**Hand-over after the visit: five-axis take-out robot for an injection moulding press**

The customer refits used presses and sells robots under its own name to small moulding shops. It wants 300 a year. Price matters: middle of the market, but not at the cost of cycle time.

The robot stands on the fixed platen. One arm takes the moulding and a second takes the runner in the same cycle. Both are set down beyond the gate. The robot also sprays release oil into the mould.

**Given by the press and the shop**
- Platen top: eight M20 threads in two rows 120 mm apart, at 60 and 195 mm either side of the middle.
- Middle of the mould: 580 mm below the platen top.
- Tool face: ISO 9409-1-40-4-M6. Tools use suction or air.
- Supply: single-phase 230 V from a 16 A socket, 3.2 kW at most; air at 6 bar.
- Stop and gate signals pass between press and robot in two channels each.
- No floor space for a cabinet. Oil mist and warm air above the mould.

**Targets**
- Main arm: 5 kg with tool, centre of mass up to 150 mm in front of the tool face. Runner: 0.5 kg.
- The tool turns 90 degrees, from facing the mould to facing down.
- Stuck parts pull with up to 400 N along the press axis. Nothing may be damaged.
- Set-down at least 1,350 mm beside the mould's middle.
- Stroke along the press axis: 500 mm for the main arm, 350 mm for the runner arm.
- With the arms up, the tool face at least 450 mm above the platen top, so that tool and part clear the gate.
- Nothing higher than 1,900 mm above the platen top, because a crane passes there.
- Top speed: 2.5 m/s vertically, 1.5 m/s sideways.
- Returns to a place within 0.2 mm.
- No more than 400 kg on the platen.
- Neither an arm nor the tool may drop when power or air fails.

The designer's answer:

**What the brief asks of the arm**

Heights are from the platen top. The tool face must rise to +450 and work at −580 when it faces the mould. With a wrist 36 mm deep from pivot to face, the pivot travels 486 + 580 = 1,066 mm. I take 1,200 mm.

Three load cases settle the sizes:
- 400 N along the press axis at the tool, with the arm fully down.
- The main arm at the end of its crosswise travel.
- The carriage at the far end of the traverse.

**Layout under a crane**

| Choice | Alternative | Why it loses |
|---|---|---|
| Two-stage telescopic arm, 2 x 600 mm | One rigid arm | Raised, it starts above the wrist at 680 mm. It must fill a guide 246 mm long and still do so 1,066 mm lower, so its top stands at 680 + 246 + 1,066 = 1,992 mm; the limit is 1,900 |
| Both arms on one crosswise beam | A beam for each | A second tube 0.9 m long and its rails add 15 + 3 = 18 kg to the carriage, besides foot, end blocks and belt, for an arm that carries 0.5 kg |
| Control box on the carriage | Box fixed at the beam's root | Motor, encoder, signal and air lines would need 88 mm side by side in the traverse chain. The chain has 75 mm inside; the five lines of this layout take 41 mm |

The riser is 415 mm high. Without it the raised tool face would be at 120 mm. The riser carries the platen's bolt pattern, so another bolt pattern needs only another riser.

**Beams that overhang**

The traverse beam is a 220 x 100 x 8 mm tube. The base's nose supports it out to 730 mm from the riser's middle. With about 148 kg (estimated) on the carriage at the far end, the moment at the nose is about 1.3 kN m. Over a section modulus of 165 cm³ that gives 8 N/mm², and about 0.1 mm of sag. The closed section twists as well: the main arm's 38 kg, 1,150 mm out, sink by about another 0.2 mm.

The crosswise beam is a 150 x 50 x 6 mm tube, set on edge. A 38 kg arm (estimated, with payload) 1,045 mm out bends it by about 0.12 mm.

The beams' rails, of size 25 and 20, sit on welded strips that are milled after welding. A tube's own face is not straight enough for 0.2 mm. The one long guide block stands under the crosswise beam on the mould's side, where the overhang presses hardest.

**The telescope under 400 N**

Both stages share one 30 x 64 mm aluminium extrusion with two voids (second moment 515,000 mm⁴, modulus 16,100 mm³). Fully down, the pull acts 1,494 mm below the slide's lower guide block:
- Stress: 400 × 1,494 / 16,100 = 37 N/mm².
- Guide blocks 168 mm apart: 400 × 1,494 / 168 + 400 = 4.0 kN on the lower one, which is rated 17.8 kN.
- Deflection: 400 × 1,494³ / (3 × 70,000 × 515,000) ≈ 12 mm, plus the give of guides and beams. The arm gives visibly, but springs back.
- The 4.0 kN pushes the lift rails and their blocks sideways. By friction alone, the two M5 rail screws beside a block, clamping with about 7 kN each, hold only 2 × 7 × 0.15 = 2.1 kN, and a block's own four screws 4.2 kN. So ribs 2 mm high stand on both sides of every lift rail and block, and epoxy fills the 0.2 mm between. A rail's rib takes the other 1.9 kN: over 50 mm of length that is 19 N/mm² on the epoxy and about 70 N/mm² in the rib. The sides of rails and blocks are waxed first, so that they come out again.

An endless belt on the first stage is clamped to the slide on one run and to the second stage on the other. It doubles the stroke without a second motor.

**Five drives, one pattern**

Each servo axis has a 3,000 rpm motor, a 5:1 planetary gearbox and a pulley that pulls on an open toothed belt. The pulley turns ten times a second. Both slides share one crosswise belt.

| Axis | Speed | Force from motor torque | Rated / limit |
|---|---|---|---|
| Traverse, 750 W | 22 × 8 × 10 = 1.76 m/s | 2.4 × 5 / 0.028 = 428 N | 400 / 500 N |
| Crosswise, 400 W | 24 × 5 × 10 = 1.2 m/s | 1.27 × 5 / 0.0191 = 332 N | 300 / 400 N |
| Vertical, 750 W, first stage | 30 × 5 × 10 = 1.5 m/s | 2.4 × 5 / 0.0239 = 503 N | 470 / 670 N |

The crosswise torque limit also caps the pull on a stuck part at 400 N.

Holding the loaded main arm takes an estimated 326 N at the first stage. The brake holds 3.2 × 5 / 0.0239 = 670 N, so I leave out a counterbalance.

**Turning the tool with air**

A 40 mm piston drives a rack and a 30-tooth pinion of module 1.5. A quarter turn takes 35.3 mm. At 5 bar the torque is 628 N × 0.0225 m = 14 N m. The payload needs 5 × 9.81 × 0.186 = 9.1 N m. When the tool faces the mould, a centred pull passes through the pivot and does not load the rack. A double check valve shuts both sides of the piston if the air fails.

**Pieces at 300 a year**

| Family | Material | Process | What it asks of the shape |
|---|---|---|---|
| Riser, base | S235 | Laser, weld, face, paint | Margins for weld seams; flanges faced last |
| Both beams | S235 tube | Saw, weld, mill, drill | Raised strips and a foot to mill, not the tube's own faces |
| Boxes, trays, lids | DC01, 2 mm | Laser, bend, powder | Deep box split into walls, one side and a back |
| Arm stages | 6063-T6 | Extrusion, saw, mill, drill, anodise | One section for both, with the ribs beside the guides; about 1,050 m a year pays for a die |
| Saddle, slides, drive plates, clamps | 6061-T6 | Mill, anodise | Recess and pilot bore in one set-up; the slides' ribs cost 2 mm of plate |
| Wrist housing | 6061-T6 | Mill, hard anodise | Bore and rod hole in one set-up |
| Pins, shaft; rack | C45 | Turn, grind; cut, harden, chrome | Collars and circlip grooves |
| Pinion | 42CrMo4 | Hob, harden | Plain bore, pinned to the yoke |

Bought: rails and blocks, servos, gearboxes, belts, energy chains, dampers, valves, runner gripper, electrics and pendant.

**Cables, hoses and safety**

Mains, pendant, two signal cables and air go through the traverse chain. Six lines for each arm run inside the crosswise beam and leave by two 50 mm ports. Hoses and signal lines pass down the second stage's voids, out of the oil mist. The release-oil bottle rides on the main arm and feeds two nozzles at the wrist. A relay board isolates the press's working signals; the stop and gate channels pass through it in plain copper.

**Order of assembly and service**

Bolt the riser down, then the base. Its M16 screws pass through 25 mm holes in the base top, which the beam later covers. Add the beam, carriage and crosswise beam. Run the slides on from the free end, runner first, and each second stage in from below. Open belts are tensioned by screws at their ends, the endless ones by screws that move their idlers apart. Grease points stay fitted to every guide block.

**Check against the brief**

| Target | Verdict |
|---|---|
| 5 kg, 150 mm in front | Met by estimate at rest: 9.1 of 14 N m at the wrist, 326 of 470 N at the lift. Fast lifting with the tool facing the mould adds to the wrist's load: it bears (14 / 9.1 − 1) × 9.81 = 5.3 m/s² at most, which the controller must keep to and a test confirm |
| Runner 0.5 kg | To be tested on warm runners; jaws close with 100 N |
| 90 degree turn | Met: it takes 35.3 of the 41 mm free below the raised piston |
| Platen threads, tool face, suction and air, no cabinet | Met: eight 22 mm holes, ISO face, one coupler for suction and one for air, box on the carriage |
| Spraying the mould | To be tested: two elbow nozzles look along the press axis, one at each half, as straight ones would only spray down between them. The one that sprays past the wrist has its axis 26 mm clear of the wrist's side, but the tool may shade part of that half |
| 400 N pull | Met by estimate for a centred pull: 37 N/mm² in the arm, and about 70 N/mm² in the ribs that keep its rails from slipping sideways; 6063-T6 yields at 170. What an off-centre pull puts on the rack and the stop screws has to be worked out |
| Set-down 1,350 mm | Met: 1,528 mm |
| Strokes 500 and 350 mm | Met: 600 and 420 mm |
| Tool face 450 mm up | Met: 535 mm |
| Height 1,900 mm | Met: 1,718 mm |
| 2.5 and 1.5 m/s | Met: 3.0 and 1.76 m/s |
| Repeats within 0.2 mm | To be tested |
| 400 kg | Met by estimate: 360 kg, which leaves 40 kg for the changes named below. To be weighed with them |
| 3.2 kW | To be tested. All five axes at rated force and full speed need 2.8 kW before losses, and at their torque limits 3.85 kW. So the controller must keep the two lifts (2.01 kW) from speeding up together with the other three axes (1.84 kW) |
| Two-channel stop and gate | Met in the wiring: two channels from the stops to one safety relay, two from the gate to another, and two from the pendant's button to the press |
| Oil mist and warm air | Not shown: the control box has two fans and open slots, but no filters. It needs filter mats, and the heat inside has to be worked out |
| Holds without power or air | Met at rest, but not if a hose to the wrist bursts: brakes hold the arms and the check valve holds the wrist. Stopping from full speed on a power cut is to be tested. A spring keeps the runner jaws shut with 40 N, which grips with 2 × 40 × 0.15 = 12 N against the runner's 4.9 N. Suction lets go when air fails: the suction line needs a non-return valve, its holding time to be tested, with a blow-off on the tool's side of it to release the moulding. The four valves on the main arm are taken, so the blow-off needs a valve of its own, with air and signal |
| Middle price, cycle time | Not costed, and no cycle timed; both are due before release |

Weak spots, all still open:
- The arms cannot come closer than 354 mm, which leaves 354 + 26 + 36 = 416 mm from the runner jaws to the main tool's face. Moulding and runner must hang at least that far apart, with the tool's length on top, if both are taken at once. The customer must say whether its moulds allow it.
- A catch lies under the second stage in case the doubling belt parts. The loaded main arm can fall 600 mm onto it, with more than 60 J, and its damper is rated for 42 J. If the lift belt itself parts, the brake is cut off and the arm drops onto its buffer. A sprung latch on each slide must hold the raised second stage while the gate is open; an arm that stopped lower down must be propped before anyone reaches under it. The damper, and the buffer with its 326 × 0.6 = 196 J, must be sized for these falls. No buffer that strong fits the 30 mm between slide and first stage, so it and its stops must move.
- The check valve sits on the slide. A burst hose between it and the wrist lets the tool fold down. It must move onto the wrist cylinder, which adds 120 g to the lifted weight; its seat and its hoses there have still to be laid out, clear of the turning tool.
- The press socket has 24 poles. A press with a 50-pole EUROMAP 67 plug needs an adapter lead, which isn't in the model; which plugs the customer's presses have is to be asked.

To the buyer: the model that follows does not have these changes yet. Its release waits for the latches, the stronger damper and buffer, both valves, the blow-off and the box's filters, and for the costing and a timed cycle.

design.py (build123d, millimetres) builds the pieces and their assembly, and ends with product, the parts list, where each made piece names the folder of its shop programs. Its other words: bodies: what moves as one, the first standing still; joins: how the copies of a body hold; joints: a tree, each at 0 in the pose drawn; stops: copies that meet at the end of a range; couples: gears, screws, belts and cables; cables: drawn only; order: each copy with the way it comes from, and how far; show: about six seconds of the product at work; stands: false if it is held, hung or bolted down; mounted: what a wall, door or bench holds; part_of: the larger machine; yearly: how many are made in a year; spec: the ratings, loads, sizes and flows of such a product; drives: what moves each axis; tools: tool points with their payload. Part 1 of 5:

FILE: design.py
"""Five-axis traverse take-out robot for an injection moulding press: telescopic main arm with a flip wrist, and a runner arm.
x runs along the traverse beam toward its root, y toward the mould, z up. Heights are given from the top of the fixed platen."""
import math
from collections import defaultdict, namedtuple
from contextlib import contextmanager

from build123d import *


X, Y, Z = Vector(1, 0, 0), Vector(0, 1, 0), Vector(0, 0, 1)
ORIGIN, BOTH, CUT = [(0, 0, 0)], (-1, 1), Mode.SUBTRACT

# Threads: pitch, clearance hole, counterbore, cap head, hexagon key
Thread = namedtuple("Thread", "pitch clear sink head key")
M = {3: Thread(0.5, 3.4, 6.5, 5.5, 2.5), 4: Thread(0.7, 4.5, 8.5, 7, 3), 5: Thread(0.8, 5.5, 9.5, 8.5, 4), 6: Thread(1, 6.6, 11, 10, 5),
     8: Thread(1.25, 9, 15, 13, 6), 10: Thread(1.5, 11, 18, 16, 8), 12: Thread(1.75, 13.5, 20, 18, 10), 16: Thread(2, 17.5, 26, 24, 14),
     20: Thread(2.5, 22, 33, 30, 17)}
BUTTON_HEAD = {3: 5.7, 4: 7.6, 5: 9.5, 6: 10.5}
NUT = {4: (7, 3.2), 6: (10, 5.2), 8: (13, 6.8)}
SHEET = 2  # covers, boxes and trays; also their inside bend radius
CLINCH_HOLE, STANDOFF_HOLE, STUD_HOLE = 5.4, 4.2, 4  # for self-clinching nuts M4, standoffs M3 and studs M4

# Profile rails and their blocks; the blocks of size 25 are of the low form
Rail = namedtuple("Rail", "width height waist sink screw")
Block = namedtuple("Block", "rail height width length steel gap thread along across")
RAIL20, RAIL25, RAIL_PITCH = Rail(20, 17.5, 14.6, 8.5, 5), Rail(23, 22, 16.6, 9, 6), 60
BLOCK20 = Block(RAIL20, 30, 44, 77.5, 50.5, 4.6, 6, 36, 32)
BLOCK25, LONG_BLOCK25 = Block(RAIL25, 36, 48, 84, 58, 5.5, 8, 35, 35), Block(RAIL25, 36, 48, 104.6, 78.6, 5.5, 8, 50, 35)
GUIDE_H, GREASE_DROP, NIPPLE_THREAD = BLOCK20.height, 6.5, 5.5
PAD_W, PAD_T, SHOULDER_W, SHOULDER_H = 30, 4, 6, 3.5  # strips under the rails, milled after welding
GUIDE_RIB, RIB_GAP = 2, 0.2  # on both sides of the lift rails and their blocks; epoxy fills the gap
BUFFER_D, BUFFER_H, BUFFER_STUD, DAMPER_D, DAMPER_H = 20, 20, 10, 28, 26

# Riser and base
NOZZLE_DROP = 580  # from the platen's top to the middle of the mould
PLATEN_Z = 2 * NOZZLE_DROP
PLATE_W, FLANGE_L, FLANGE_T, WEB_T = 195, 346, 12, 12
RISER_FOOT_L, RISER_T, RISER_H = 470, 18, 415
RISER_WEB_H, RISER_WEB_LOW, RISER_WEB_HIGH, RIB_X, RIB_W = RISER_H - 2 * RISER_T, 230, 210, 122, 88
PLATEN_BOLTS = [(x, 60 * s) for x in (-195, -60, 60, 195) for s in BOTH]
BASE_BOLTS = [(144 * a, 50 * b) for a in BOTH for b in BOTH]  # outside the webs, where a key reaches them
BASE_W, CHEEK_H, BASE_TOP_X, BASE_TOP_W = 176, 304, (-735, 172), 190
CHEEK = [(-173, 0), (-187, 97, 65), (-731, 246, 28), (-731, CHEEK_H), (165, CHEEK_H), (165, 236, 120), (137, 148, 90), (173, 0)]
CHEEK_EYE, CHEEK_EYE_D = (110, 261), 46
CHEEK_WINDOW = [(-550, 218, 8), (-430, 218, 8), (-430, 286, 8), (-550, 286, 8)]
CHEEK_HOLES = [(-66, 113), (38, 113), (109, 113), (-66, 50), (77, 36), (-147, 50), (-147, 103)]
BASE_WEBS, NOSE_WEB_X, NOSE_WEB_H = (-100, 93), -330, 120
BEAM_BOLT_X, BEAM_BOLT_Y = (-705, -455, -205, 115), 45
BEAM_BOLTS = [(x, s * BEAM_BOLT_Y) for x in BEAM_BOLT_X for s in BOTH]
NUT_BAR_X, NUT_BAR_W, NUT_BAR_T = (-730, 140), 30, 12
SOLE_X, SOLE_W, SOLE_T = (-730, 165), 40, 3  # strips under the beam, milled after welding

# Traverse beam; its z = 0 is its top
BEAM_W, BEAM_H, BEAM_WALL, BEAM_R, BEAM_X = 220, 100, 8, 12, (-1744, 288)
BEAM_Z = RISER_H + WEB_T + CHEEK_H + FLANGE_T + SOLE_T + BEAM_H
TRAVERSE_RAIL_Y, TRAVERSE_RAIL_L, TRAVERSE_RAIL_MID, TRAVERSE_RANGE = 85, 1900, -719, (-1520, 15)
END_BLOCK_L, END_BLOCK_W, END_BLOCK_H, END_BLOCK_SCREWS, END_BLOCK_SINK = 38, 148, 52, (20, 62), 11
END_BLOCK_FACES, TENSION_SCREW = (-1680, 233), 70
END_DAMPERS = [(0, 42 * s, 34) for s in BOTH]
CAP_T, CAP_LAP, CAP_W, CAP_SCREW = 1.5, 16, 221, (8, 85)
CAP_LINE = [(0, -1.5), (22, -1.5), (37, 7), (52, 74), (36, 103), (0, 103)]  # outside, from the rim and the beam's underside
CAP_R = 8
SPARE_HOLES = [(-1605, -56), (-1605, -82), (-763, -53), (-663, -53), (-563, -53)]
UNDER_HOLES = [(-1482, -86)] + [(x, 72) for x in (-1553, -1202, -1035, -935)]
ZONE_CAM_W, ZONE_CAM_H, ZONE_CAM_SCREW = 15, 12, 15
# x, y, length. The arms may go down only over the mould or beyond the gate; each cam ends just past the traverse range, so that its switch reports overtravel too
ZONE_CAMS = {"Home cam": (8, 48, 120), "Zone cam": (-1154, -50, 640)}

# Chain tray, junction box and air inlet; the tray's z = 0 is its underside
TRAY_X, TRAY_Y, TRAY_Z, TRAY_W, TRAY_LIP = (-1432, -180), -215, 695, 110, 18
BRACKET_X, BRACKET_W, BRACKET_T, BRACKET_TOP, BRACKET_REACH = (-1335, -935, -310), 30, 8, -43, 155
BRACKET_SCREW_Z = (-55, -81)  # the faces round these screws are left bare, and earth the beam
BRACKET_HOLES, BRACKET_HOLE_D = (-143, -91), 7
JUNCTION_X, JUNCTION_H, JUNCTION_R, JUNCTION_SKIRT = (-463, -180), 99, 25, 5
JUNCTION_POSTS, JUNCTION_POST_H = [(-412, -40), (-235, -40)], JUNCTION_H - 2 * SHEET
PENDANT_PLUG, MAINS_PLUG, PRESS_LEAD, PRESS_LEAD_HOLE = (-440, 15), (-388, 15), (-497, 40), (12.7, 11.4)
SOCKETS = {"Pendant": (PENDANT_PLUG, 20), "Mains": (MAINS_PLUG, 26)}  # two sizes of thread, so that the plugs can't be swapped
DUST_CAP = (-352, 10, -38)
TRAY_EARTH, JUNCTION_EARTH = (-416, 33), (-380, 0)
PRESS_SOCKET, PRESS_SOCKET_SIZE, PRESS_SOCKET_SCREW = (-220, 12), (64, 36), 27
BOARD_AT, BOARD_L, BOARD_W, BOARD_T, BOARD_POST_H = (-310, 0), 110, 84, 1.6, 10
BOARD_HOLES = [(50 * a, 37 * b) for a in BOTH for b in BOTH]
HEADERS = {"Controller": (-21, -35), "Safety relays": (-48, -16), "Pendant stop": (-48, 16), "Press safety": (-21, 35), "Press": (49, 0)}  # middles, on the board
REGULATOR_X, REGULATOR_OUT, REGULATOR_Z, REGULATOR_NECK, REGULATOR_T = 205, 42, 778, 36, 3
REGULATOR_SCREWS = [(24 * s, 22) for s in BOTH]

# Carriage; its z = 0 is its top, the deck
CARRIAGE_X, CARRIAGE_T, WING_T, WING_SINK = (-125, 197), 26, 12, 6.5  # thick between the rails, thin over the blocks
DECK_Z = BEAM_Z + PAD_T + BLOCK25.height + WING_T
# The long block stands under the crosswise beam, on the mould's side
TRAVERSE_BLOCKS = [(BLOCK25, -85, -TRAVERSE_RAIL_Y), (BLOCK25, -85, TRAVERSE_RAIL_Y), (BLOCK25, 158, -TRAVERSE_RAIL_Y), (LONG_BLOCK25, 147, TRAVERSE_RAIL_Y)]
CARRIAGE_EAR, DAMPER_NOTCH = (116, -136), (187, 62)
CARRIAGE_WINDOW = [(-83, -41, 6), (83, -41, 6), (83, -22, 3), (98, -22, 6), (98, 23, 6), (-86, 23, 6), (-86, -19, 6), (-83, -25, 6)]
TRAVERSE_PULLEY_X, MOTOR_BRACKET_EAR, MOTOR_BRACKET_SCREWS = 6, 18, (-106, -91, 91, 106)
CARRIAGE_SWITCHES = [(50, y) for _, y, _ in ZONE_CAMS.values()]

# Control box, on the deck
BOX_X, BOX_Y, BOX_H, LID_H, LID_R = (-125, 195), (-338, 66), 264, 91, 55
LID_PLAY = 1  # on each side, over the lips
LID_X, LID_Y = [(low - LID_PLAY, high + LID_PLAY) for low, high in (BOX_X, BOX_Y)]
LID_GAP, BOX_RETURN = 0.5, 16  # the right side is welded on, as the brake can't close so deep a U
FANS, FAN_Z, FAN_SIZE, FAN_T, FAN_SCREW = (-47, 115), 169, 120, 25, 52.5
GRILLE_R, GRILLE_W, GRILLE_BRIDGE = (27, 37, 47, 57), 4.5, 8
VENT_Z, VENT_W = [100 + 20.5 * row for row in range(6)], 3.5
VENT_FIELDS, VENT_LONG, VENT_SHORT = (-228, -28), (72, 90), (40, 61)  # middles; length and pitch of the slots
KNOCKOUT, KNOCKOUT_D = (-281, 235), 28
CHAIN_DOOR_W, CHAIN_DOOR_H = 98, 42
LIP_H, LIP_SCREW_Z, LIP_SIDE_L, LIP_END_L, LIP_SIDE_SCREW, LIP_END_SCREW = 30, 8, 370, 300, 135, 99
LIP_SIDE_Y, LIP_T = -124, 4
FLOOR_END, FLOOR_NOTCH, FLOOR_FLANGE = -66, (112, -138), 19
FLOOR_FRONT_SCREWS = [(35 + 109 * s, 11) for s in BOTH]
FLOOR_SCREWS, BACK_SCREWS = [(-35, -85), (35, -85)], [(x, 52) for x in (-95, -30, 20)]
BACK_OPENING, BACK_FLANGE_X = (80, 194), (-110, 35)  # for the crosswise beam
SHELF_POSTS, SHELF_POST_H, SHELF_T = [(-105, -302), (175, -302), (-109, -85), (90, -85)], 100, 4
SHELF = [(-117, -310, 3), (186, -310, 3), (186, -162, 3), (119, -162, 5), (119, 42, 3), (78, 42, 5), (78, 58, 3), (-117, 58, 3)]
SHELF_EARTH, SIDE_EARTH, LID_EARTH = (-20, -85), (-30, 221), (120, -10)
FILLER = [(60, 1, 2), (115, 1), (115, 18, 2), (139, 18), (139, 161), (60, 161, 2)]  # shuts the opening beside the crosswise beam
FILLER_SCREWS = [(70, 25), (70, 85)]
SHELF_WINDOW = [(-72, -260, 5), (-36, -260, 5), (-36, -182, 5), (-72, -182, 5)]
Unit = namedtuple("Unit", "size places")
UNIT_FOOT, UNIT_FOOT_T = 10, 4
ELECTRICS = {"Servo drive": Unit((40, 126, 160), [(-12 + 43 * k, -230) for k in range(5)]),
             "Controller": Unit((40, 126, 150), [(-96, -230)]),
             "Power supply": Unit((30, 129, 97), [(-85, -46)]),
             "Mains filter": Unit((85, 50, 40), [(-20, -132)]),
             "Braking resistor": Unit((165, 30, 60), [(-30, 41)]),
             "Circuit breaker": Unit((36, 80, 70), [(-45, -30)]),
             "Contactor": Unit((45, 80, 85), [(8, -30)]),
             "Safety relay": Unit((23, 99, 100), [(68, -22), (100, -22)]),
             "Air manifold": Unit((66, 30, 24), [(62, -138)]),
             "Pressure switch": Unit((40, 28, 30), [(55, -98)])}

# Belt drives; in a drive's frame the pulley stands on z = 0, the face of its plate, and the belt runs along x below it
Belt = namedtuple("Belt", "pitch width body tooth groove pitch_line idler grip")  # idler: the wheel that its back bends round; grip: teeth in a clamp
HTD5, HTD8 = Belt(5, 25, 1.7, 2, 3.2, 0.57, 40, 8), Belt(8, 30, 2.2, 3.4, 5.4, 0.69, 56, 5)
Gearbox = namedtuple("Gearbox", "size pilot circle screw shaft reach key barrel length motor_pilot motor_circle motor_screw motor_shaft motor rotor")
SIZE60, SIZE80 = Gearbox(60, 40, 52, 5, 14, 35, 5, 47, 72, 50, 70, 5, 14, 100, 32), Gearbox(80, 60, 70, 6, 20, 40, 6, 60, 88, 70, 90, 6, 19, 110, 45)
Drive = namedtuple("Drive", "gearbox belt teeth drop brake idlers", defaults=[None])  # idlers: their x, where they don't stand close on both sides of the pulley
TRAVERSE_DRIVE, CROSS_DRIVE = Drive(SIZE80, HTD8, 22, 60, 35), Drive(SIZE60, HTD5, 24, 32, 0)
LIFT_DRIVE = Drive(SIZE80, HTD5, 30, 88, 35, (-225, -131))  # both idlers lie below the pulley, so that the upper belt anchor comes down past it
GEAR_RATIO, DRIVE_PLATE_T, GEARBOX_SINK, BELT_PLANE, PULLEY_FOOT, FLANGE_RIM = 5, 16, 8, 24, 1, 1.5
MOTOR_FLANGE, MOTOR_PLUG_H, ENCODER_L = 8, 14, 24
IDLER_D, IDLER_RIM, IDLER_W, IDLER_BORE = HTD5.idler, 3, 35, 24
BORE_CLIP_GROOVE = (29.4, 1.3)  # for a circlip DIN 472 28 x 1.2
BEARING_6001 = (12, 28, 8, 17.1)  # bore, outside, width, inner ring
PRESS_FIT, PIN_FIT, SLIP_FIT = 0.02, 0.03, 0.02  # in aluminium: of bearings (N7), and of bush and pins; play round a dowel's free end
PIN_COLLAR_D, PIN_FLATS, PIN_FLATS_H, PIN_THREAD, SHORT_PIN_PLANE, SHORT_PIN_THREAD = 17, 14, 7, 15, 19, 11
PIN_NOSE, PIN_RELIEF, CLIP_GROOVE = 4, 3, (11.5, 1.1)  # for a circlip DIN 471 12 x 1
BELT_SQUEEZE, BELT_PLAY, BELT_DIP = 0.2, 0.4, 0.5  # under a clamp plate, across its channel, and under the idlers
ANCHOR_LAND, ANCHOR_H, ANCHOR_EYE, ANCHOR_HEAD, COVER_T = 8, 20, 10, 19, 4

# Crosswise beam; its origin is the middle of its section above the traverse beam's middle
CROSS_W, CROSS_H, CROSS_WALL, CROSS_R, CROSS_Y, CROSS_X = 50, 150, 6, 9, (-105, 1426), 165
CROSS_FOOT_X, CROSS_FOOT_Y, CROSS_FOOT_T = (-49, 27), (-134, 105), 12
CROSS_Z = DECK_Z + CROSS_FOOT_T + CROSS_H / 2
CROSS_BOLTS, CROSS_DOWELS = [(x, -122) for x in (-21, -2, 17)] + [(-37, y) for y in (-48, -24, 0)], [(-37, -122), (-37, 45)]
DOWEL_D, DOWEL_L, DOWEL_SUNK = 8, 20, 11
CROSS_RAIL_Z, CROSS_RAIL_L, CROSS_RAIL_MID = 50, 1280, 725
CROSS_BLOCK_FACES, CROSS_BLOCK_T, CROSS_BLOCK_ARM = (61, 1389), 32, 16
CROSS_BLOCK = [(25, 0, 2), (25, -CROSS_BLOCK_T, 2), (-25, -CROSS_BLOCK_T, 5), (-45, -10, 10), (-82, -10, 2), (-82, CROSS_BLOCK_ARM, 2), (-45, CROSS_BLOCK_ARM, 5), (-28, 0, 7)]
CROSS_BLOCK_SCREWS, CROSS_DAMPER = [(11 * s, y) for s in BOTH for y in (-24, -8)], (-67, CROSS_BLOCK_ARM, 0)
CROSS_PORTS, CROSS_PORT_D = {"runner": 520, "main": 680}, 50
CROSS_TRAY_Y, CROSS_TRAY_W, CROSS_TRAY_BACK, CROSS_TRAY_LIP = (75, 1290), 92, 32, 14
CROSS_TRAY_SCREWS = [(y, 23) for y in (130, 400, 760, 1000, 1240)]
CROSS_CHAIN_X = 77

# Arm slide; its origin lies on its arm side, on the arm's middle, level with the crosswise beam's middle
SLIDE_X, SLIDE_Y, SLIDE_TOP = CROSS_X - CROSS_W / 2 - PAD_T - GUIDE_H - DRIVE_PLATE_T, (-88, 188), 198
TONGUE_Y, TONGUE_Z, EAR_Y, EAR_Z = -62, -150, 244, 103
SLIDE = [(SLIDE_Y[0], -78, 5), (TONGUE_Y, -78, 12), (TONGUE_Y, TONGUE_Z, 5), (30, TONGUE_Z, 5), (60, -90, 12), (SLIDE_Y[1], -90, 5),
         (SLIDE_Y[1], EAR_Z, 8.5), (EAR_Y, EAR_Z, 20), (EAR_Y, SLIDE_TOP, 2), (SLIDE_Y[0], SLIDE_TOP, 2)]
SLIDE_CROSS_BLOCKS, SLIDE_LIFT_BLOCKS, LIFT_PULLEY_Y, LIFT_PULLEY_Z = (-48, 148), (-120, 48), 200, 148
LUG_SIZE, LUG_Y, LUG_Z, LUG_SCREW = (27, 32, 16), -40, (-100, 20), 9
BRIDGE_L, BRIDGE_W, BRIDGE_T, BRIDGE_SCREWS = 83, 124, 24, (-53, 0, 53)
DRIVE_PLATE_LOW, CROSS_PULLEY_Y = 81, 5
CROSS_PULLEY_Z = CROSS_H / 2 + ANCHOR_LAND + HTD5.body + IDLER_D / 2 - BELT_DIP + CROSS_DRIVE.drop
DRIVER_T, DRIVER_X, DRIVER_SCREWS = 4, (-7, 78), (-12, 22)
HOME_SWITCH, BUMPER_Z = (-70, -16), 186
SWITCH_L, SWITCH_GAP, DOG_H = 40, 1, 5
HOME_SWITCH_FACE = DRIVE_PLATE_T + GUIDE_H + PAD_T - DOG_H - SWITCH_GAP
UP_SWITCH_Z, UP_DOG_X, SWITCH_BRACKET_H, SWITCH_BRACKET_SCREW = -125, 8, 30, 9
CHAIN_BAR_T, CHAIN_BAR_H, CHAIN_BAR_Z, CHAIN_BAR_SCREW = 8, 40, 20, 12
CHAIN_BAR_KNEE, CHAIN_BAR_SET, CHAIN_BAR_ANGLE = -55, 70, 45
VALVES_AT, VALVES_SIZE, VALVES_FOOT, VALVES_SCREW = (52, -10), (58, 70, 90), 6, 41
AIR_UNITS, AIR_UNIT_Z = {"Vacuum ejector": 88, "Wrist check valve": 132}, 145  # on the main slide
AIR_UNIT_SIZE, AIR_UNIT_SCREW, AIR_UNIT_PORT = (24, 38, 56), 20, (5, 10, 36)

# Telescope; a stage's origin is the middle of its lower end
STAGE_T, STAGE_W, STAGE_VOID_T, STAGE_VOID = 30, 64, 20, (5, 22)
STAGE_END_HOLES = [(9 * a, 27 * b) for a in BOTH for b in BOTH]
STROKE = 1200  # at the tool; each stage makes half of it
FIRST_L, FIRST_Z, FIRST_RAIL_L, FIRST_RAIL_MID, FIRST_BLOCKS = 900, -185, 880, 450, (28, 146)
SECOND_L, SECOND_Z, SECOND_RAIL_L, SECOND_RAIL_MID = 845, -220, 840, 423
FIRST_X, SECOND_X = -GUIDE_H - STAGE_T / 2, -2 * GUIDE_H - 1.5 * STAGE_T
STAGE_CAP_T, LIFT_BELT_Y = 10, LIFT_PULLEY_Y - LIFT_DRIVE.drop - IDLER_D / 2 + BELT_DIP
STAGE_CAP = [(-15, -33, 2), (23, -33, 2), (23, 50, 10), (34, 72, 10), (34, 105, 6), (8, 105, 6), (-15, 46, 10)]
STOP_SIZE, STOP_Y, STOP_SCREWS, STOP_BUFFER, OVERTRAVEL = (22, 30), (-46, -22.5), [(-27, 8 * s) for s in BOTH], (12, -38), 8
STOP_REACH = LUG_SIZE[2] / 2 + OVERTRAVEL + BUFFER_H + STOP_SIZE[1] / 2
STOP_Z = (LUG_Z[0] - STOP_REACH - FIRST_Z, LUG_Z[1] + STOP_REACH - FIRST_Z + STROKE / 2)
CATCH_T, CATCH_SCREWS, CATCH_DAMPER = 17, (97, 125), (-37, 11.5, 105)
CATCH = [(10, 88, 2), (10, 134, 2), (-10, 134, 2), (-10, CATCH_DAMPER[2], 7), (-44, CATCH_DAMPER[2]), (-44, 88, 2)]
DOUBLING_PINS, IDLER_PLATE_T, IDLER_PLATE_Z, IDLER_PLATE_SLOTS, IDLER_SLOT_L = (32.5, 867.5), 12, (-25, 52), (30, 43), 9.5
DOUBLING_Y = STAGE_W / 2 + IDLER_PLATE_T + SHORT_PIN_PLANE
STAGE_CLAMP_Z, STAGE_CLAMP_FOOT, STAGE_CLAMP_SCREWS, STAGE_CLAMP_ROWS = 795, 12, (-6, 6), 26
HOSE_WINDOW, HOSE_WINDOW_W = (22, 84), 15
ARM_COVER_X, ARM_COVER_Z, ARM_COVER_SIDE, ARM_SHEET = (-115, 0), (620, 805), 34, 3
ARM_COVER_SCREWS, ARM_COVER_SLOTS, ARM_COVER_SLOT_X = [(-7, z) for z in (635, 712, 789)], (655, 695, 735), -73
GUARD_X, GUARD_TOP, GUARD_LOW, GUARD_SCREW_Z = -93, 910, 815, 828
BOTTLE_D, BOTTLE_Z, BOTTLE_AT, BOTTLE_SCREWS = 50, (640, 760), (-48, 27), (660, 740)
TERMINAL_AT, TERMINAL_SIZE, STRIP_T, STRIP_H = (-56, 33), (28, 36, 55), 4, 36

# Energy chains: width, height, pitch, bend radius of the middle line
Chain = namedtuple("Chain", "width height pitch radius")
TRAVERSE_CHAIN = Chain(85, 30, 26, 72)
CROSS_CHAIN = LIFT_CHAIN = Chain(60, 20, 25, 65)
CHAIN_CHEEK, CHAIN_END, CHAIN_END_T, CHAIN_SCREW = 5, 26, 4, 19
TRAVERSE_CHAIN_Y, TRAVERSE_CHAIN_FIXED, TRAVERSE_CHAIN_BEND, TRAVERSE_CHAIN_LEVEL, TRAVERSE_CHAIN_MOVING = -219, -765, -935, -290, -92
LIFT_CHAIN_X, LIFT_CHAIN_Y, LIFT_CHAIN_MOVING = -65, SLIDE_Y[1] - CHAIN_BAR_SET - LIFT_CHAIN.height / 2, 788
LIFT_CHAIN_BEND = -70  # with the arm up

# Wrist; its origin is the pivot
MOUNT_T, MOUNT_X, MOUNT_W, MOUNT_SINK, HEAD_X = 15, (-27, 45), 68, 6, 7
HEAD_L, HEAD_T, HEAD_SCREW, HEAD_DOWEL_Y, HEAD_DOWEL_D, HEAD_DOWEL_L = 64, 12, (27, 16), 8, 4, 10
MODULE, PINION_TEETH, BACKLASH, RACK_D, RACK_LINE = 1.5, 30, 0.12, 14, 3.5
ROD_Y, PISTON_STROKE = -(MODULE * PINION_TEETH / 2 + RACK_LINE), math.pi * MODULE * PINION_TEETH / 4
WRIST_W, WRIST_TOP, WRIST_NOSE, STOP_SEAT, FORK_W, FORK_TOP = 48, 179, 19, 13, 28, 54
RACK_Z, RACK_GAPS, RACK_FLAT_TO, ROD_D, ROD_THREAD, ROD_TAPER = (-13, 152), range(-2, 11), 52, RACK_D - 0.04, 15, 2
BORE_D, BORE_DEPTH, PISTON_D, PISTON_H, PISTON_HOLE, MAGNET_SEAT = 40, 68, 39.6, 18, 6.1, (28, 3)
MOUTH_D, MOUTH_DEPTH, MOUTH_ANGLE = 41, 9.5, 60  # the piston's ring passes the upper port untouched, and enters the barrel over a cone
COVER_SEAT = (44, 1.2)  # for an O-ring 41 x 1.5 under the mount
PISTON_GROOVE, PISTON_GROOVE_D = (9.5, 12.3), 36.7  # for an O-ring 36 x 2
BAND_GROOVE, BAND_GROOVE_D = (1.5, 7.1), 37  # for a guide band 5.5 x 1.5
WRIST_PORTS, WRIST_SWITCHES, WRIST_SWITCH_X = [(HEAD_L / 2, ROD_Y, 173), (WRIST_W / 2, ROD_Y, 115)], (166, 131), -18
SEAL_D, SEAL_H, BUSH_D, BUSH_H = 22, 5, 18, 14
STEM_SEAT = (10, 1.2)  # for an O-ring 7 x 1.5 between piston and rod
SHOE_X, SHOE_Y, SHOE_H, SHOE_SCREWS = (-10, FORK_W / 2), (-19, -3), 20, [(-13, 5 * s) for s in BOTH]  # from the rack's axis
SHAFT_D, SHAFT_L, HUB_BORE = 12.01, 55, 12.03  # m5 in the bearings and pressed into the yoke; the pinion slips on
PINION_W, YOKE_PINS, SPRING_PIN_D, SPRING_PIN_L = 12, [(6 * s, -13) for s in BOTH], 4, 26
YOKE_IN, YOKE_OUT, YOKE_R, YOKE_BASE, FLANGE_Z, FLANGE_W = PINION_W / 2 + 0.05, 13.5, 10.5, -26, -36, 68
STOP_SCREW, STOP_HEAD, STOP_PAD, STOP_THREAD = 28, 4, (10, 5), 14
FLANGE_CIRCLE, FLANGE_PILOT, FLANGE_PIN = 40, 25, 6.01
COUPLER_L, COUPLER_Y, COUPLER_H, COUPLER_Z, FITTING_H = 58, (-20, 12), 22, 100, 16
COUPLER_FOOT, COUPLER_BACK = 8, -3
COUPLER_PORTS, COUPLER_PORT_Y, COUPLER_SCREWS = (-50, -38, -26, -14), -12, [(5, -6), (5, 6)]
GRIPPER_W, GRIPPER_H, FINGER_W, FINGER_H, FINGER_X, JAW_STROKE = 42, 70, 12, 22, (20.5, 30), 12
JAW_L, JAW_W, JAW_T, JAW_SCREWS = 90, 25, 8, (-6, -15)
JAW_V_ANGLE, JAW_V_DEPTH, JAW_V_UP, JAW_LEAD = 120, 2, 13, 3  # a V along the sprue, and a lead-in at the tip
JAW_GROOVES, JAW_GROOVE = (-9, -3, 3, 9), (4, 24, 2.5)  # they leave five teeth across the V; width, length, depth
GRIPPER_PORTS = [(-HEAD_L / 2, -13.5, z) for z in (-46, -26)]

# The two arms: place along the crosswise beam, crosswise range, how far it is lowered, and way of its crosswise chain
Arm = namedtuple("Arm", "y reach lowered way")
ARMS = {"runner": Arm(196, (0, 420), 780, -1),
        "main": Arm(1090, (-540, 60), 0, 1)}
# The three leads hang down the press side by side: x and z along their middle, and z of the ties round them
LEADS, TIES, TIE_LOOP = [(-485, 425), (-714, -275), (-722, -1060)], (377, -65, -235, -765), (25, 9.4)
PENDANT_AT, PENDANT_SIZE = (-873, -275), (250, 190, 62)


# ---------------------------------------------------------------- Features

def about(size, middle=0):
    return middle - size / 2, middle + size / 2


def facing(points, way):
    return [Plane(origin=point, z_dir=way).location for point in points]


def frame(origin, x_way, z_way):
    return Plane(origin=origin, x_dir=x_way, z_dir=z_way).location


def slab(x, y, z, mode=Mode.ADD):
    with Locations((min(x), min(y), min(z))):
        Box(abs(x[1] - x[0]), abs(y[1] - y[0]), abs(z[1] - z[0]), align=Align.MIN, mode=mode)


def boss(points, way, d, length, mode=Mode.ADD):
    with Locations(*facing(points, way)):
        Cylinder(d / 2, length, align=(Align.CENTER, Align.CENTER, Align.MIN), mode=mode)


def drill(points, way, d, depth):
    """Holes into a face that looks along way."""
    boss(points, -way, d, depth, CUT)


def clear(points, way, size, depth, sink=0):
    """Clearance holes, counterbored by sink."""
    drill(points, way, M[size].clear, depth)
    if sink:
        drill(points, way, M[size].sink, sink)


def tap(points, way, size, depth, blind=False):
    """Threads at their major diameter; a blind one is drilled three pitches deeper."""
    drill(points, way, size, depth)
    if blind:
        drill(points, way, round(size - M[size].pitch + 0.01, 1), depth + 3 * M[size].pitch)


def lead_in(points, way, d, size=0.5, angle=90):
    with Locations(*facing(points, -way)):
        Cone(d / 2 + size, d / 2, size / math.tan(math.radians(angle / 2)), align=(Align.CENTER, Align.CENTER, Align.MIN), mode=CUT)


def outline(corners):
    """A sketch from corners (u, v) or (u, v, radius)."""
    if sum(a[0] * b[1] - a[1] * b[0] for a, b in zip(corners, corners[1:] + corners[:1])) < 0:
        corners = corners[::-1]
    with BuildSketch() as sketch:
        Polygon(*[corner[:2] for corner in corners], align=None)
        for u, v, radius in [corner for corner in corners if len(corner) == 3]:
            fillet(sketch.vertices().sort_by_distance((u, v, 0))[0], radius)
    return sketch.sketch


def oblong(u, v, radius=0):
    return [(a, b, radius)[:3 if radius else 2] for a, b in ((u[0], v[0]), (u[1], v[0]), (u[1], v[1]), (u[0], v[1]))]


def slots(places, length, width, angle=0):
    with BuildSketch() as sketch:
        with Locations(*places):
            SlotOverall(length, width, rotation=angle)
    return sketch.sketch


def flatted(d, flats):
    with BuildSketch() as sketch:
        Circle(d / 2)
        Rectangle(2 * d, flats, mode=Mode.INTERSECT)
    return sketch.sketch


def hexagon(flats):
    with BuildSketch() as sketch:
        RegularPolygon(flats / 2, 6, major_radius=False)
    return sketch.sketch


def prism(axis, ends, shape, mode=Mode.ADD):
    """Extrudes corners or a sketch along an axis. The sketch's axes are y, z along "x"; x, z along "y"; x, y along "z"."""
    sketch, low = outline(shape) if isinstance(shape, list) else shape, min(ends)
    plane, way = {"x": (Plane.YZ.offset(low), X), "y": (Plane.XZ.offset(-low), Y), "z": (Plane.XY.offset(low), Z)}[axis]
    extrude(sketch.moved(plane.location), max(ends) - low, dir=way, mode=mode)


def turned(profile, mode=Mode.ADD):
    """Revolves (diameter, z) corners about z."""
    revolve(outline([(d / 2, z) for d, z in profile]).moved(Plane.XZ.location).faces(), Axis.Z, mode=mode)


def folded(line, thickness=SHEET, radius=None):
    """Section of a bent sheet: line is its outside and turns left at each bend, radius the inside radius."""
    radius, points = radius or thickness, [Vector(*point) for point in line]
    left = [Z.cross((b - a).normalized()) for a, b in zip(points, points[1:])]
    inner = [p + (a + b) * (thickness / (1 + a.dot(b))) for p, a, b in zip(points, left[:1] + left, left + left[-1:])]
    bend = lambda row, r: [(p.X, p.Y, r) if 0 < k < len(row) - 1 else (p.X, p.Y) for k, p in enumerate(row)]
    return bend(points, radius + thickness) + bend(inner, radius)[::-1]


def ring_slots(radii, width, bridge, angle=45):
    """Rings cut into four arcs by two crossing bridges."""
    with BuildSketch() as sketch:
        for radius in sorted(radii, reverse=True):
            Circle(radius + width / 2)
            Circle(radius - width / 2, mode=CUT)
        for turn in (angle, angle + 90):
            Rectangle(3 * max(radii), bridge, rotation=turn, mode=CUT)
    return sketch.sketch


def level(places, z):
    return [(x, y, z) for x, y in places]


def square(circle, z):
    """Four holes on a bolt circle, at 45 degrees."""
    return [(a * circle / math.sqrt(8), b * circle / math.sqrt(8), z) for a in BOTH for b in BOTH]


def through(place, points):
    return [tuple((place * Pos(point)).position) for point in points]


def aimed(place, way):
    return (place * Pos(way)).position - place.position


def rail_holes(length, middle=0):
    count = (length - 30) // RAIL_PITCH + 1
    return [middle + RAIL_PITCH * (k - (count - 1) / 2) for k in range(count)]


def block_holes(block=BLOCK20):
    return [(a * block.along / 2, b * block.across / 2) for a in BOTH for b in BOTH]


def grease_port(block):
    return -block.length / 2, 0, block.height - GREASE_DROP


def dowel_seats(points, way, d, depth):
    """Blind, so that no pin can drop out."""
    drill(points, way, d, depth)
    drill(points, way, round(d) - 0.2, depth + 0.5)


def pitch_radius(drive):
    return drive.teeth * drive.belt.pitch / (2 * math.pi)


def idler_places(drive):
    across = pitch_radius(drive) - drive.belt.pitch_line + drive.belt.body + drive.belt.idler / 2
    return [(x, -drive.drop, 0) for x in drive.idlers or (-across, across)]


def drive_seat(place, drive):
    """Recess, pilot bore and screw holes for a gearbox, and the threads for its two idler pins."""
    box, out, back = drive.gearbox, aimed(place, Z), through(place, [(0, 0, -DRIVE_PLATE_T)])
    drill(back, -out, box.size + 1, GEARBOX_SINK)
    drill(back, -out, box.pilot, DRIVE_PLATE_T)
    lead_in(through(place, [(0, 0, GEARBOX_SINK - DRIVE_PLATE_T)]), -out, box.pilot)
    clear(through(place, square(box.circle, 0)), out, box.screw, DRIVE_PLATE_T)
    tap(through(place, idler_places(drive)), out, 10, DRIVE_PLATE_T)


def clamp_size(belt):
    return (belt.grip + 1) * belt.pitch - math.ceil(belt.groove), belt.width + 2 * math.ceil(belt.groove) + 12


def clamp_holes(belt, z):
    length, width = clamp_size(belt)
    return [(a * (length / 2 - 5), b * (width / 2 - 5), z) for a in BOTH for b in BOTH]


def groove_depth(belt):
    return belt.tooth + 0.2


def land_rise(belt):
    return belt.body - BELT_SQUEEZE


def belt_bed(belt, z, behind=10):
    """A channel for a belt that runs along x, with grooves for its teeth in the floor at height z. The clamp plate is screwed down onto the lands beside it."""
    end = (belt.grip + 1) * belt.pitch / 2
    prism("z", (z, z + land_rise(belt)), oblong((-end - behind, end + 10), about(belt.width + BELT_PLAY), 3), CUT)
    places = [(belt.pitch * k - end, 0) for k in range(1, belt.grip + 1)]
    prism("z", (z - groove_depth(belt), z + land_rise(belt)), slots(places, belt.width + belt.groove + BELT_PLAY, belt.groove, 90), CUT)


TRAVERSE_DRIVE_AT = frame((TRAVERSE_PULLEY_X, -BELT_PLANE, BEAM_Z - DECK_Z + ANCHOR_LAND + HTD8.body + HTD8.idler / 2 - BELT_DIP + TRAVERSE_DRIVE.drop), -X, Y)  # on the deck
CROSS_DRIVE_AT = frame((DRIVE_PLATE_T + BRIDGE_L, CROSS_PULLEY_Y, CROSS_PULLEY_Z), -Y, -X)  # on a slide
LIFT_DRIVE_AT = frame((0, LIFT_PULLEY_Y, LIFT_PULLEY_Z), Z, -X)


def cross_chain_ends(arm):
    """y of the fixed end, the bend's middle and the moving end of an arm's crosswise chain."""
    return arm.y + sum(arm.reach) / 2 - arm.way * CHAIN_END, arm.y + arm.way * BRIDGE_W / 2, arm.y - arm.way * BRIDGE_W / 2


# ---------------------------------------------------------------- Riser and base

def make_riser_foot():
    with BuildPart() as foot:
        prism("z", (0, RISER_T), oblong(about(RISER_FOOT_L), about(PLATE_W), 5))
        clear(level(PLATEN_BOLTS, 0), -Z, 20, RISER_T)
    return foot.part


def make_riser_web():
    with BuildPart() as web:
        half = [(RISER_WEB_LOW, 0), (RISER_WEB_HIGH, RISER_WEB_H, 5)]
        prism("y", about(WEB_T), half + [(-x, *rest) for x, *rest in half[::-1]])
    return web.part


def make_riser_rib():
    with BuildPart() as rib:
        slab(about(WEB_T), about(RIB_W), (0, RISER_WEB_H))
    return rib.part


def make_riser_head():
    with BuildPart() as head:
        prism("z", (0, RISER_T), oblong(about(FLANGE_L), about(PLATE_W), 5))
        tap(level(BASE_BOLTS, 0), -Z, 16, RISER_T)
    return head.part


def make_base_foot():
    with BuildPart() as foot:
        prism("z", (0, WEB_T), oblong(about(FLANGE_L), about(PLATE_W), 5))
        clear(level(BASE_BOLTS, 0), -Z, 16, WEB_T)
    return foot.part


def make_base_cheek():
    with BuildPart() as cheek:
        prism("y", about(WEB_T), CHEEK)
        prism("y", about(WEB_T), CHEEK_WINDOW, CUT)
        drill([(CHEEK_EYE[0], WEB_T / 2, CHEEK_EYE[1])], Y, CHEEK_EYE_D, WEB_T)
        tap([(x, WEB_T / 2, z) for x, z in CHEEK_HOLES], Y, 6, WEB_T)
    return cheek.part


def make_base_web(height=CHEEK_H):
    with BuildPart() as web:
        slab(about(WEB_T), about(BASE_W - 2 * WEB_T), (-height, 0))
        drill([(WEB_T / 2, 0, -height / 2)], X, 70, WEB_T)  # lets paint and air through
    return web.part


def make_nose_web():
    return make_base_web(NOSE_WEB_H)


def make_base_top():
    with BuildPart() as top:
        prism("z", (0, FLANGE_T), oblong(BASE_TOP_X, about(BASE_TOP_W), 5))
        clear(level(BEAM_BOLTS, 0), -Z, 12, FLANGE_T)
        drill(level(BASE_BOLTS, 0), -Z, 25, FLANGE_T)  # the foot's bolts and their driver pass here
    return top.part


# ---------------------------------------------------------------- Traverse beam

def cap_places():
    return [Pos(BEAM_X[0] + CAP_LAP, 0, -BEAM_H) * Rot(0, 0, 180), Pos(BEAM_X[1] - CAP_LAP, 0, -BEAM_H)]


def cap_screws(z):
    return [(CAP_SCREW[0], s * CAP_SCREW[1], z) for s in BOTH]


def end_block_places():
    return [Pos(END_BLOCK_FACES[0], 0, 0), Pos(END_BLOCK_FACES[1], 0, 0) * Rot(0, 0, 180)]


def end_block_screws(z):
    return [(-END_BLOCK_L / 2, s * y, z) for y in END_BLOCK_SCREWS for s in BOTH]


def cam_screws(x, y, length, z):
    return [(end, y, z) for end in about(length - 2 * ZONE_CAM_SCREW, x)]


def make_traverse_beam():
    front = -BEAM_W / 2
    with BuildPart() as beam:
        prism("x", BEAM_X, oblong(about(BEAM_W), (-BEAM_H, 0), BEAM_R))
        prism("x", BEAM_X, oblong(about(BEAM_W - 2 * BEAM_WALL), (BEAM_WALL - BEAM_H, -BEAM_WALL), BEAM_R - BEAM_WALL), CUT)
        tap([(x, s * TRAVERSE_RAIL_Y, 0) for x in rail_holes(TRAVERSE_RAIL_L, TRAVERSE_RAIL_MID) for s in BOTH], Z, RAIL25.screw, BEAM_WALL)
        tap([point for cam in ZONE_CAMS.values() for point in cam_screws(*cam, 0)], Z, 5, BEAM_WALL)
        for block, cap in zip(end_block_places(), cap_places()):
            tap(through(block, end_block_screws(0)), Z, 10, BEAM_WALL)
            tap(through(cap, cap_screws(0)), -Z, 5, BEAM_WALL)
        clear(level(BEAM_BOLTS, -BEAM_H), -Z, 12, BEAM_WALL)
        tap([(x, front, z) for x in BRACKET_X for z in BRACKET_SCREW_Z] + [(x, front, z) for x, z in SPARE_HOLES], -Y, 6, BEAM_WALL)
        tap(level(UNDER_HOLES, -BEAM_H), -Z, 6, BEAM_WALL)
        tap([(REGULATOR_X + x, front, REGULATOR_Z - BEAM_Z + z) for x, z in REGULATOR_SCREWS], -Y, 6, BEAM_WALL)
    return beam.part


def make_traverse_pad(rail=RAIL25, length=TRAVERSE_RAIL_L):
    """The seat of a rail, with the shoulder that it is set against."""
    edge = -rail.width / 2 - SHOULDER_W
    with BuildPart() as pad:
        slab(about(length), (edge, edge + PAD_W), (0, PAD_T))
        slab(about(length), (edge, edge + SHOULDER_W), (0, PAD_T + SHOULDER_H))
        tap([(x, 0, PAD_T) for x in rail_holes(length)], Z, rail.screw, PAD_T)
    return pad.part


def make_beam_sole():
    with BuildPart() as sole:
        slab(SOLE_X, about(SOLE_W), (-SOLE_T, 0))
        clear([(x, 0, 0) for x in BEAM_BOLT_X], Z, 12, SOLE_T)
    return sole.part


def make_nut_bar():
    with BuildPart() as bar:
        slab(NUT_BAR_X, about(NUT_BAR_W), (0, NUT_BAR_T))
        tap([(x, 0, 0) for x in BEAM_BOLT_X], -Z, 12, NUT_BAR_T)
    return bar.part


def make_traverse_end_block():
    with BuildPart() as block:
        slab((-END_BLOCK_L, 0), about(END_BLOCK_W), (0, END_BLOCK_H))
        clear(end_block_screws(END_BLOCK_H), Z, 10, END_BLOCK_H, sink=END_BLOCK_SINK)
        clear([(0, 0, ANCHOR_EYE)], X, 8, END_BLOCK_L)
        tap(END_DAMPERS, X, 6, 12, blind=True)
    return block.part


def make_zone_cam(name="Zone cam"):
    length = ZONE_CAMS[name][2]
    with BuildPart() as cam:
        slab(about(length), about(ZONE_CAM_W), (0, ZONE_CAM_H))
        clear(cam_screws(0, 0, length, ZONE_CAM_H), Z, 5, ZONE_CAM_H, sink=6)
    return cam.part


def make_home_cam():
    return make_zone_cam("Home cam")


def make_beam_cap():
    with BuildPart() as cap:
        prism("y", about(CAP_W), folded(CAP_LINE, CAP_T, CAP_R))
        clear(cap_screws(0), Z, 5, CAP_T)
    return cap.part


def make_beam_cap_side():
    with BuildPart() as side:
        prism("y", about(CAP_T), folded(CAP_LINE, CAP_T, CAP_R)[:len(CAP_LINE)])
    return side.part


def make_tray_bracket():
    low = TRAY_Z - BEAM_Z - BRACKET_T
    with BuildPart() as bracket:
        prism("x", about(BRACKET_W), folded([(-BRACKET_REACH, low), (0, low), (0, BRACKET_TOP)], BRACKET_T, 1.5 * BRACKET_T))
        clear([(0, 0, z) for z in BRACKET_SCREW_Z], Y, 6, BRACKET_T)
        drill([(0, y, low) for y in BRACKET_HOLES], -Z, BRACKET_HOLE_D, BRACKET_T)
    return bracket.part


def traverse_chain_screws(end, y, z):
    return [(end - CHAIN_END / 2, y + s * CHAIN_SCREW, z) for s in BOTH]


def board_posts(z):
    return [(BOARD_AT[0] + x, BOARD_AT[1] + y, z) for x, y in BOARD_HOLES]


def press_socket_screws(z):
    return [(PRESS_SOCKET[0] + s * PRESS_SOCKET_SCREW, PRESS_SOCKET[1], z) for s in BOTH]


def make_chain_tray():
    half, (socket_x, socket_y) = TRAY_W / 2, PRESS_SOCKET
    with BuildPart() as tray:
        prism("x", TRAY_X, folded([(-half, TRAY_LIP), (-half, 0), (half, 0), (half, TRAY_LIP)]))
        drill(press_socket_screws(0), -Z, CLINCH_HOLE, SHEET)
        drill(level([TRAY_EARTH], 0), -Z, STUD_HOLE, SHEET)
        clear(traverse_chain_screws(TRAVERSE_CHAIN_FIXED, TRAVERSE_CHAIN_Y - TRAY_Y, 0) + level(JUNCTION_POSTS, 0), -Z, 4, SHEET)
        drill(board_posts(0), -Z, STANDOFF_HOLE, SHEET)
        for place, thread in SOCKETS.values():
            drill(level([place], 0), -Z, thread + 0.4, SHEET)
        prism("z", (0, SHEET), flatted(*PRESS_LEAD_HOLE).moved(Pos(*PRESS_LEAD)), CUT)
        prism("z", (0, SHEET), oblong(about(42, socket_x), about(26, socket_y), 3), CUT)
    return tray.part


def junction_line(low):
    return [(JUNCTION_X[1], low), (JUNCTION_X[1], JUNCTION_H), (JUNCTION_X[0], JUNCTION_H), (JUNCTION_X[0], low)]


def make_junction_cover():
    with BuildPart() as cover:
        prism("y", about(TRAY_W - 2 * SHEET - 1), folded(junction_line(JUNCTION_SKIRT), radius=JUNCTION_R - SHEET))
        prism("x", about(4 * SHEET, JUNCTION_X[0]), oblong((-42, 45), (-10, 30), 6), CUT)  # the cables leave toward the chain
        clear(level(JUNCTION_POSTS, JUNCTION_H), Z, 4, SHEET)
        drill(level([JUNCTION_EARTH], JUNCTION_H), Z, STUD_HOLE, SHEET)
    return cover.part


def make_junction_side():
    with BuildPart() as side:
        prism("y", about(SHEET), folded(junction_line(TRAY_LIP + LID_GAP), radius=JUNCTION_R - SHEET)[:4])
    return side.part


def make_regulator_bracket():
    with BuildPart() as bracket:
        prism("x", about(66), folded([(-REGULATOR_OUT - 25, 0), (0, 0), (0, 32)], REGULATOR_T))
        drill([(0, -REGULATOR_OUT, 0)], -Z, REGULATOR_NECK + 0.5, REGULATOR_T)
        clear([(x, 0, z) for x, z in REGULATOR_SCREWS], Y, 6, REGULATOR_T)
    return bracket.part


# ---------------------------------------------------------------- Pieces that all belt drives share

def make_idler(track=IDLER_D):
    _, seat, width, _ = BEARING_6001
    end, rim, outside = IDLER_W / 2, IDLER_W / 2 - FLANGE_RIM, track + 2 * IDLER_RIM
    with BuildPart() as idler:
        turned([(IDLER_BORE, -end), (outside, -end), (outside, -rim), (track, -rim), (track, rim), (outside, rim), (outside, end),
                (seat + 1, end), (seat - PRESS_FIT, end - 0.5), (seat - PRESS_FIT, -width), (IDLER_BORE, -width)])
        boss([(0, 0, width)], Z, *BORE_CLIP_GROOVE, CUT)
    return idler.part


def make_traverse_idler():
    return make_idler(HTD8.idler)


def make_idler_pin(plane=BELT_PLANE, thread=PIN_THREAD):
    journal, _, width, _ = BEARING_6001
    collar, groove, (root, clip) = plane - width, plane + width, CLIP_GROOVE
    end = groove + PIN_NOSE
    with BuildPart() as pin:
        turned([(0, -thread), (8, -thread), (10, 1 - thread), (10, -PIN_RELIEF), (8, -PIN_RELIEF), (8, 0), (PIN_COLLAR_D, 0), (PIN_COLLAR_D, collar), (journal, collar),
                (journal, groove), (root, groove), (root, groove + clip), (journal, groove + clip), (journal, end - 0.5), (journal - 1, end), (0, end)])
        for s in BOTH:  # spanner flats
            slab((s * PIN_FLATS / 2, s * PIN_COLLAR_D), about(PIN_COLLAR_D), (0, PIN_FLATS_H), CUT)
    return pin.part


def make_short_idler_pin():
    return make_idler_pin(SHORT_PIN_PLANE, SHORT_PIN_THREAD)


def anchor_back(belt):
    return (belt.grip + 1) * belt.pitch / 2 + ANCHOR_HEAD


def make_belt_anchor(belt=HTD5):
    (length, width), back, land = clamp_size(belt), -anchor_back(belt), ANCHOR_LAND + land_rise(belt)
    with BuildPart() as anchor:
        slab((back, length / 2), about(width), (0, land))
        slab((back, back + ANCHOR_HEAD), about(width), (0, ANCHOR_H))
        belt_bed(belt, ANCHOR_LAND, 0)
        tap(clamp_holes(belt, 0), -Z, 4, land)
        tap([(back, 0, ANCHOR_EYE)], -X, 8, 16, blind=True)
    return anchor.part


def make_traverse_anchor():
    return make_belt_anchor(HTD8)


def make_clamp_plate(belt=HTD5):
    length, width = clamp_size(belt)
    with BuildPart() as plate:
        prism("z", (0, COVER_T), oblong(about(length), about(width), 2))
        clear(clamp_holes(belt, 0), -Z, 4, COVER_T)
    return plate.part


def make_traverse_clamp_plate():
    return make_clamp_plate(HTD8)


# ---------------------------------------------------------------- Carriage and crosswise beam

def carriage_block_screws(z):
    return [(x + a, y + b, z) for block, x, y in TRAVERSE_BLOCKS for a, b in block_holes(block)]


def motor_bracket_screws(z):
    return [(x, -BELT_PLANE - DRIVE_PLATE_T / 2, z) for x in MOTOR_BRACKET_SCREWS]

def make_saddle():
    (left, right), side, (ear_x, ear_y), (notch_x, notch_y) = CARRIAGE_X, BEAM_W / 2, CARRIAGE_EAR, DAMPER_NOTCH
    near, far = about(BLOCK25.width, TRAVERSE_RAIL_Y)
    with BuildPart() as saddle:
        prism("z", (-CARRIAGE_T, 0), [(left, -side, 3), (ear_x, -side, 6), (ear_x, ear_y, 3), (right, ear_y, 3), (right, side, 3), (left, side, 3)])
        prism("z", (-CARRIAGE_T, 0), oblong((notch_x, right + 10), (-notch_y, notch_y), 6), CUT)
        for seat in ((-far - 8, -near), (near - 1, far + 8)):  # the front blocks lie against a shoulder
            slab(CARRIAGE_X, seat, (-CARRIAGE_T, -WING_T), CUT)
        prism("z", (-CARRIAGE_T, 0), CARRIAGE_WINDOW, CUT)
        clear(carriage_block_screws(0), Z, RAIL25.screw, WING_T, sink=WING_SINK)
        tap([(CROSS_X + x, y, 0) for x, y in CROSS_BOLTS], Z, 8, CARRIAGE_T)
        dowel_seats([(CROSS_X + x, y, 0) for x, y in CROSS_DOWELS], Z, DOWEL_D - PIN_FIT, DOWEL_SUNK)
        tap(motor_bracket_screws(0), Z, 8, CARRIAGE_T)
        tap(level(FLOOR_SCREWS + BACK_SCREWS + SHELF_POSTS[2:], 0), Z, 6, CARRIAGE_T)
        tap(level(CARRIAGE_SWITCHES, 0), Z, 8, CARRIAGE_T)  # M8 x 1
    return saddle.part


def make_motor_bracket():
    half = [(73, -24, 4), (73, 0, 6.5), (114, 0), (114, MOTOR_BRACKET_EAR), (78, MOTOR_BRACKET_EAR, 8), (42, 96, 12)]
    with BuildPart() as bracket:
        prism("y", (-BELT_PLANE - DRIVE_PLATE_T, -BELT_PLANE), half + [(-x, *rest) for x, *rest in half[::-1]])
        drive_seat(TRAVERSE_DRIVE_AT, TRAVERSE_DRIVE)
        clear(motor_bracket_screws(0), -Z, 8, MOTOR_BRACKET_EAR)
    return bracket.part


def cross_block_places():
    """The far block is the near one turned over."""
    return [Pos(0, y, CROSS_H / 2 + ANCHOR_EYE) * Rot(turn, 0, 0) for y, turn in zip(CROSS_BLOCK_FACES, (0, 180))]


def cross_block_screws(z):
    return [(x, y, z) for place in cross_block_places() for x, y, _ in through(place, level(CROSS_BLOCK_SCREWS, 0))]


def make_crosswise_beam():
    side = CROSS_W / 2
    with BuildPart() as beam:
        prism("y", CROSS_Y, oblong(about(CROSS_W), about(CROSS_H), CROSS_R))
        prism("y", CROSS_Y, oblong(about(CROSS_W - 2 * CROSS_WALL), about(CROSS_H - 2 * CROSS_WALL), CROSS_R - CROSS_WALL), CUT)
        tap([(-side, y, s * CROSS_RAIL_Z) for y in rail_holes(CROSS_RAIL_L, CROSS_RAIL_MID) for s in BOTH], -X, 5, CROSS_WALL)
        tap([(-side, arm.y + HOME_SWITCH[0], HOME_SWITCH[1]) for arm in ARMS.values()], -X, 5, CROSS_WALL)
        tap(cross_block_screws(CROSS_H / 2), Z, 8, CROSS_WALL)
        tap([(side, y, z - CROSS_H / 2) for y, z in CROSS_TRAY_SCREWS], X, 5, CROSS_WALL)
        drill([(side, y, 0) for y in CROSS_PORTS.values()], X, CROSS_PORT_D, CROSS_WALL)
    return beam.part


def make_crosswise_pad():
    return make_traverse_pad(RAIL20, CROSS_RAIL_L)


def make_crosswise_foot():
    with BuildPart() as foot:
        prism("z", (0, CROSS_FOOT_T), oblong(CROSS_FOOT_X, CROSS_FOOT_Y, 3))
        clear(level(CROSS_BOLTS, 0), -Z, 8, CROSS_FOOT_T)
        drill(level(CROSS_DOWELS, 0), -Z, DOWEL_D + SLIP_FIT, CROSS_FOOT_T)
        lead_in(level(CROSS_DOWELS, 0), -Z, DOWEL_D + SLIP_FIT)
    return foot.part


def make_crosswise_end_plate():
    with BuildPart() as plate:
        prism("y", (0, 3), oblong(about(CROSS_W - CROSS_WALL), about(CROSS_H - CROSS_WALL), CROSS_R - CROSS_WALL / 2))
    return plate.part


def make_crosswise_end_block():
    with BuildPart() as block:
        prism("z", (-ANCHOR_EYE, ANCHOR_EYE), CROSS_BLOCK)
        clear(level(CROSS_BLOCK_SCREWS, ANCHOR_EYE), Z, 8, 2 * ANCHOR_EYE)
        clear(ORIGIN, Y, 8, CROSS_BLOCK_T)
        tap([CROSS_DAMPER], Y, 6, 12, blind=True)
    return block.part


def cross_chain_screws(x, end, way, z):
    return [(x + s * CHAIN_SCREW, end + way * CHAIN_END / 2, z) for s in BOTH]


def make_crosswise_tray():
    with BuildPart() as tray:
        prism("y", CROSS_TRAY_Y, folded([(0, CROSS_TRAY_BACK), (0, 0), (CROSS_TRAY_W, 0), (CROSS_TRAY_W, CROSS_TRAY_LIP)]))
        clear([(0, y, z) for y, z in CROSS_TRAY_SCREWS], -X, 5, SHEET)
        for arm in ARMS.values():
            clear(cross_chain_screws(CROSS_CHAIN_X - CROSS_W / 2, cross_chain_ends(arm)[0], arm.way, 0), -Z, 4, SHEET)
    return tray.part


# ---------------------------------------------------------------- Control box

def fan_screws(x, y):
    return [(x + a * FAN_SCREW, y, FAN_Z + b * FAN_SCREW) for a in BOTH for b in BOTH]


def vents():
    for (length, pitch), steps, rows in ((VENT_SHORT, (-1, 0, 1), VENT_Z[0::2]), (VENT_LONG, (-0.5, 0.5), VENT_Z[1::2])):
        prism("x", BOX_X, slots([(y + k * pitch, z) for y in VENT_FIELDS for k in steps for z in rows], length, VENT_W), CUT)


def make_box_side():
    with BuildPart() as side:
        slab((BOX_X[1] - SHEET, BOX_X[1]), (BOX_Y[0] + BOX_RETURN, BOX_Y[1]), (0, BOX_H))
        vents()
        drill([(BOX_X[1], *SIDE_EARTH)], X, STUD_HOLE, SHEET)
    return side.part


def make_box_walls():
    (left, right), (front, back) = BOX_X, BOX_Y
    with BuildPart() as walls:
        prism("z", (0, BOX_H), folded([(left, back), (left, front), (right, front), (right, front + BOX_RETURN)]))
        for x in FANS:
            prism("y", (front, front + SHEET), ring_slots(GRILLE_R, GRILLE_W, GRILLE_BRIDGE).moved(Pos(x, FAN_Z)), CUT)
            clear(fan_screws(x, front), -Y, 4, SHEET)
        clear([(x, front, z) for x, z in FLOOR_FRONT_SCREWS], -Y, 4, SHEET)
        vents()
        prism("x", (left, left + SHEET), ring_slots([KNOCKOUT_D / 2 - 1], 2, 2).moved(Pos(*KNOCKOUT)), CUT)
        prism("x", (left, left + SHEET), oblong(about(CHAIN_DOOR_W, TRAVERSE_CHAIN_Y), (-10, CHAIN_DOOR_H), 3), CUT)
    return walls.part


def filler_screws(y):
    return [(x, y, z) for x, z in FILLER_SCREWS]
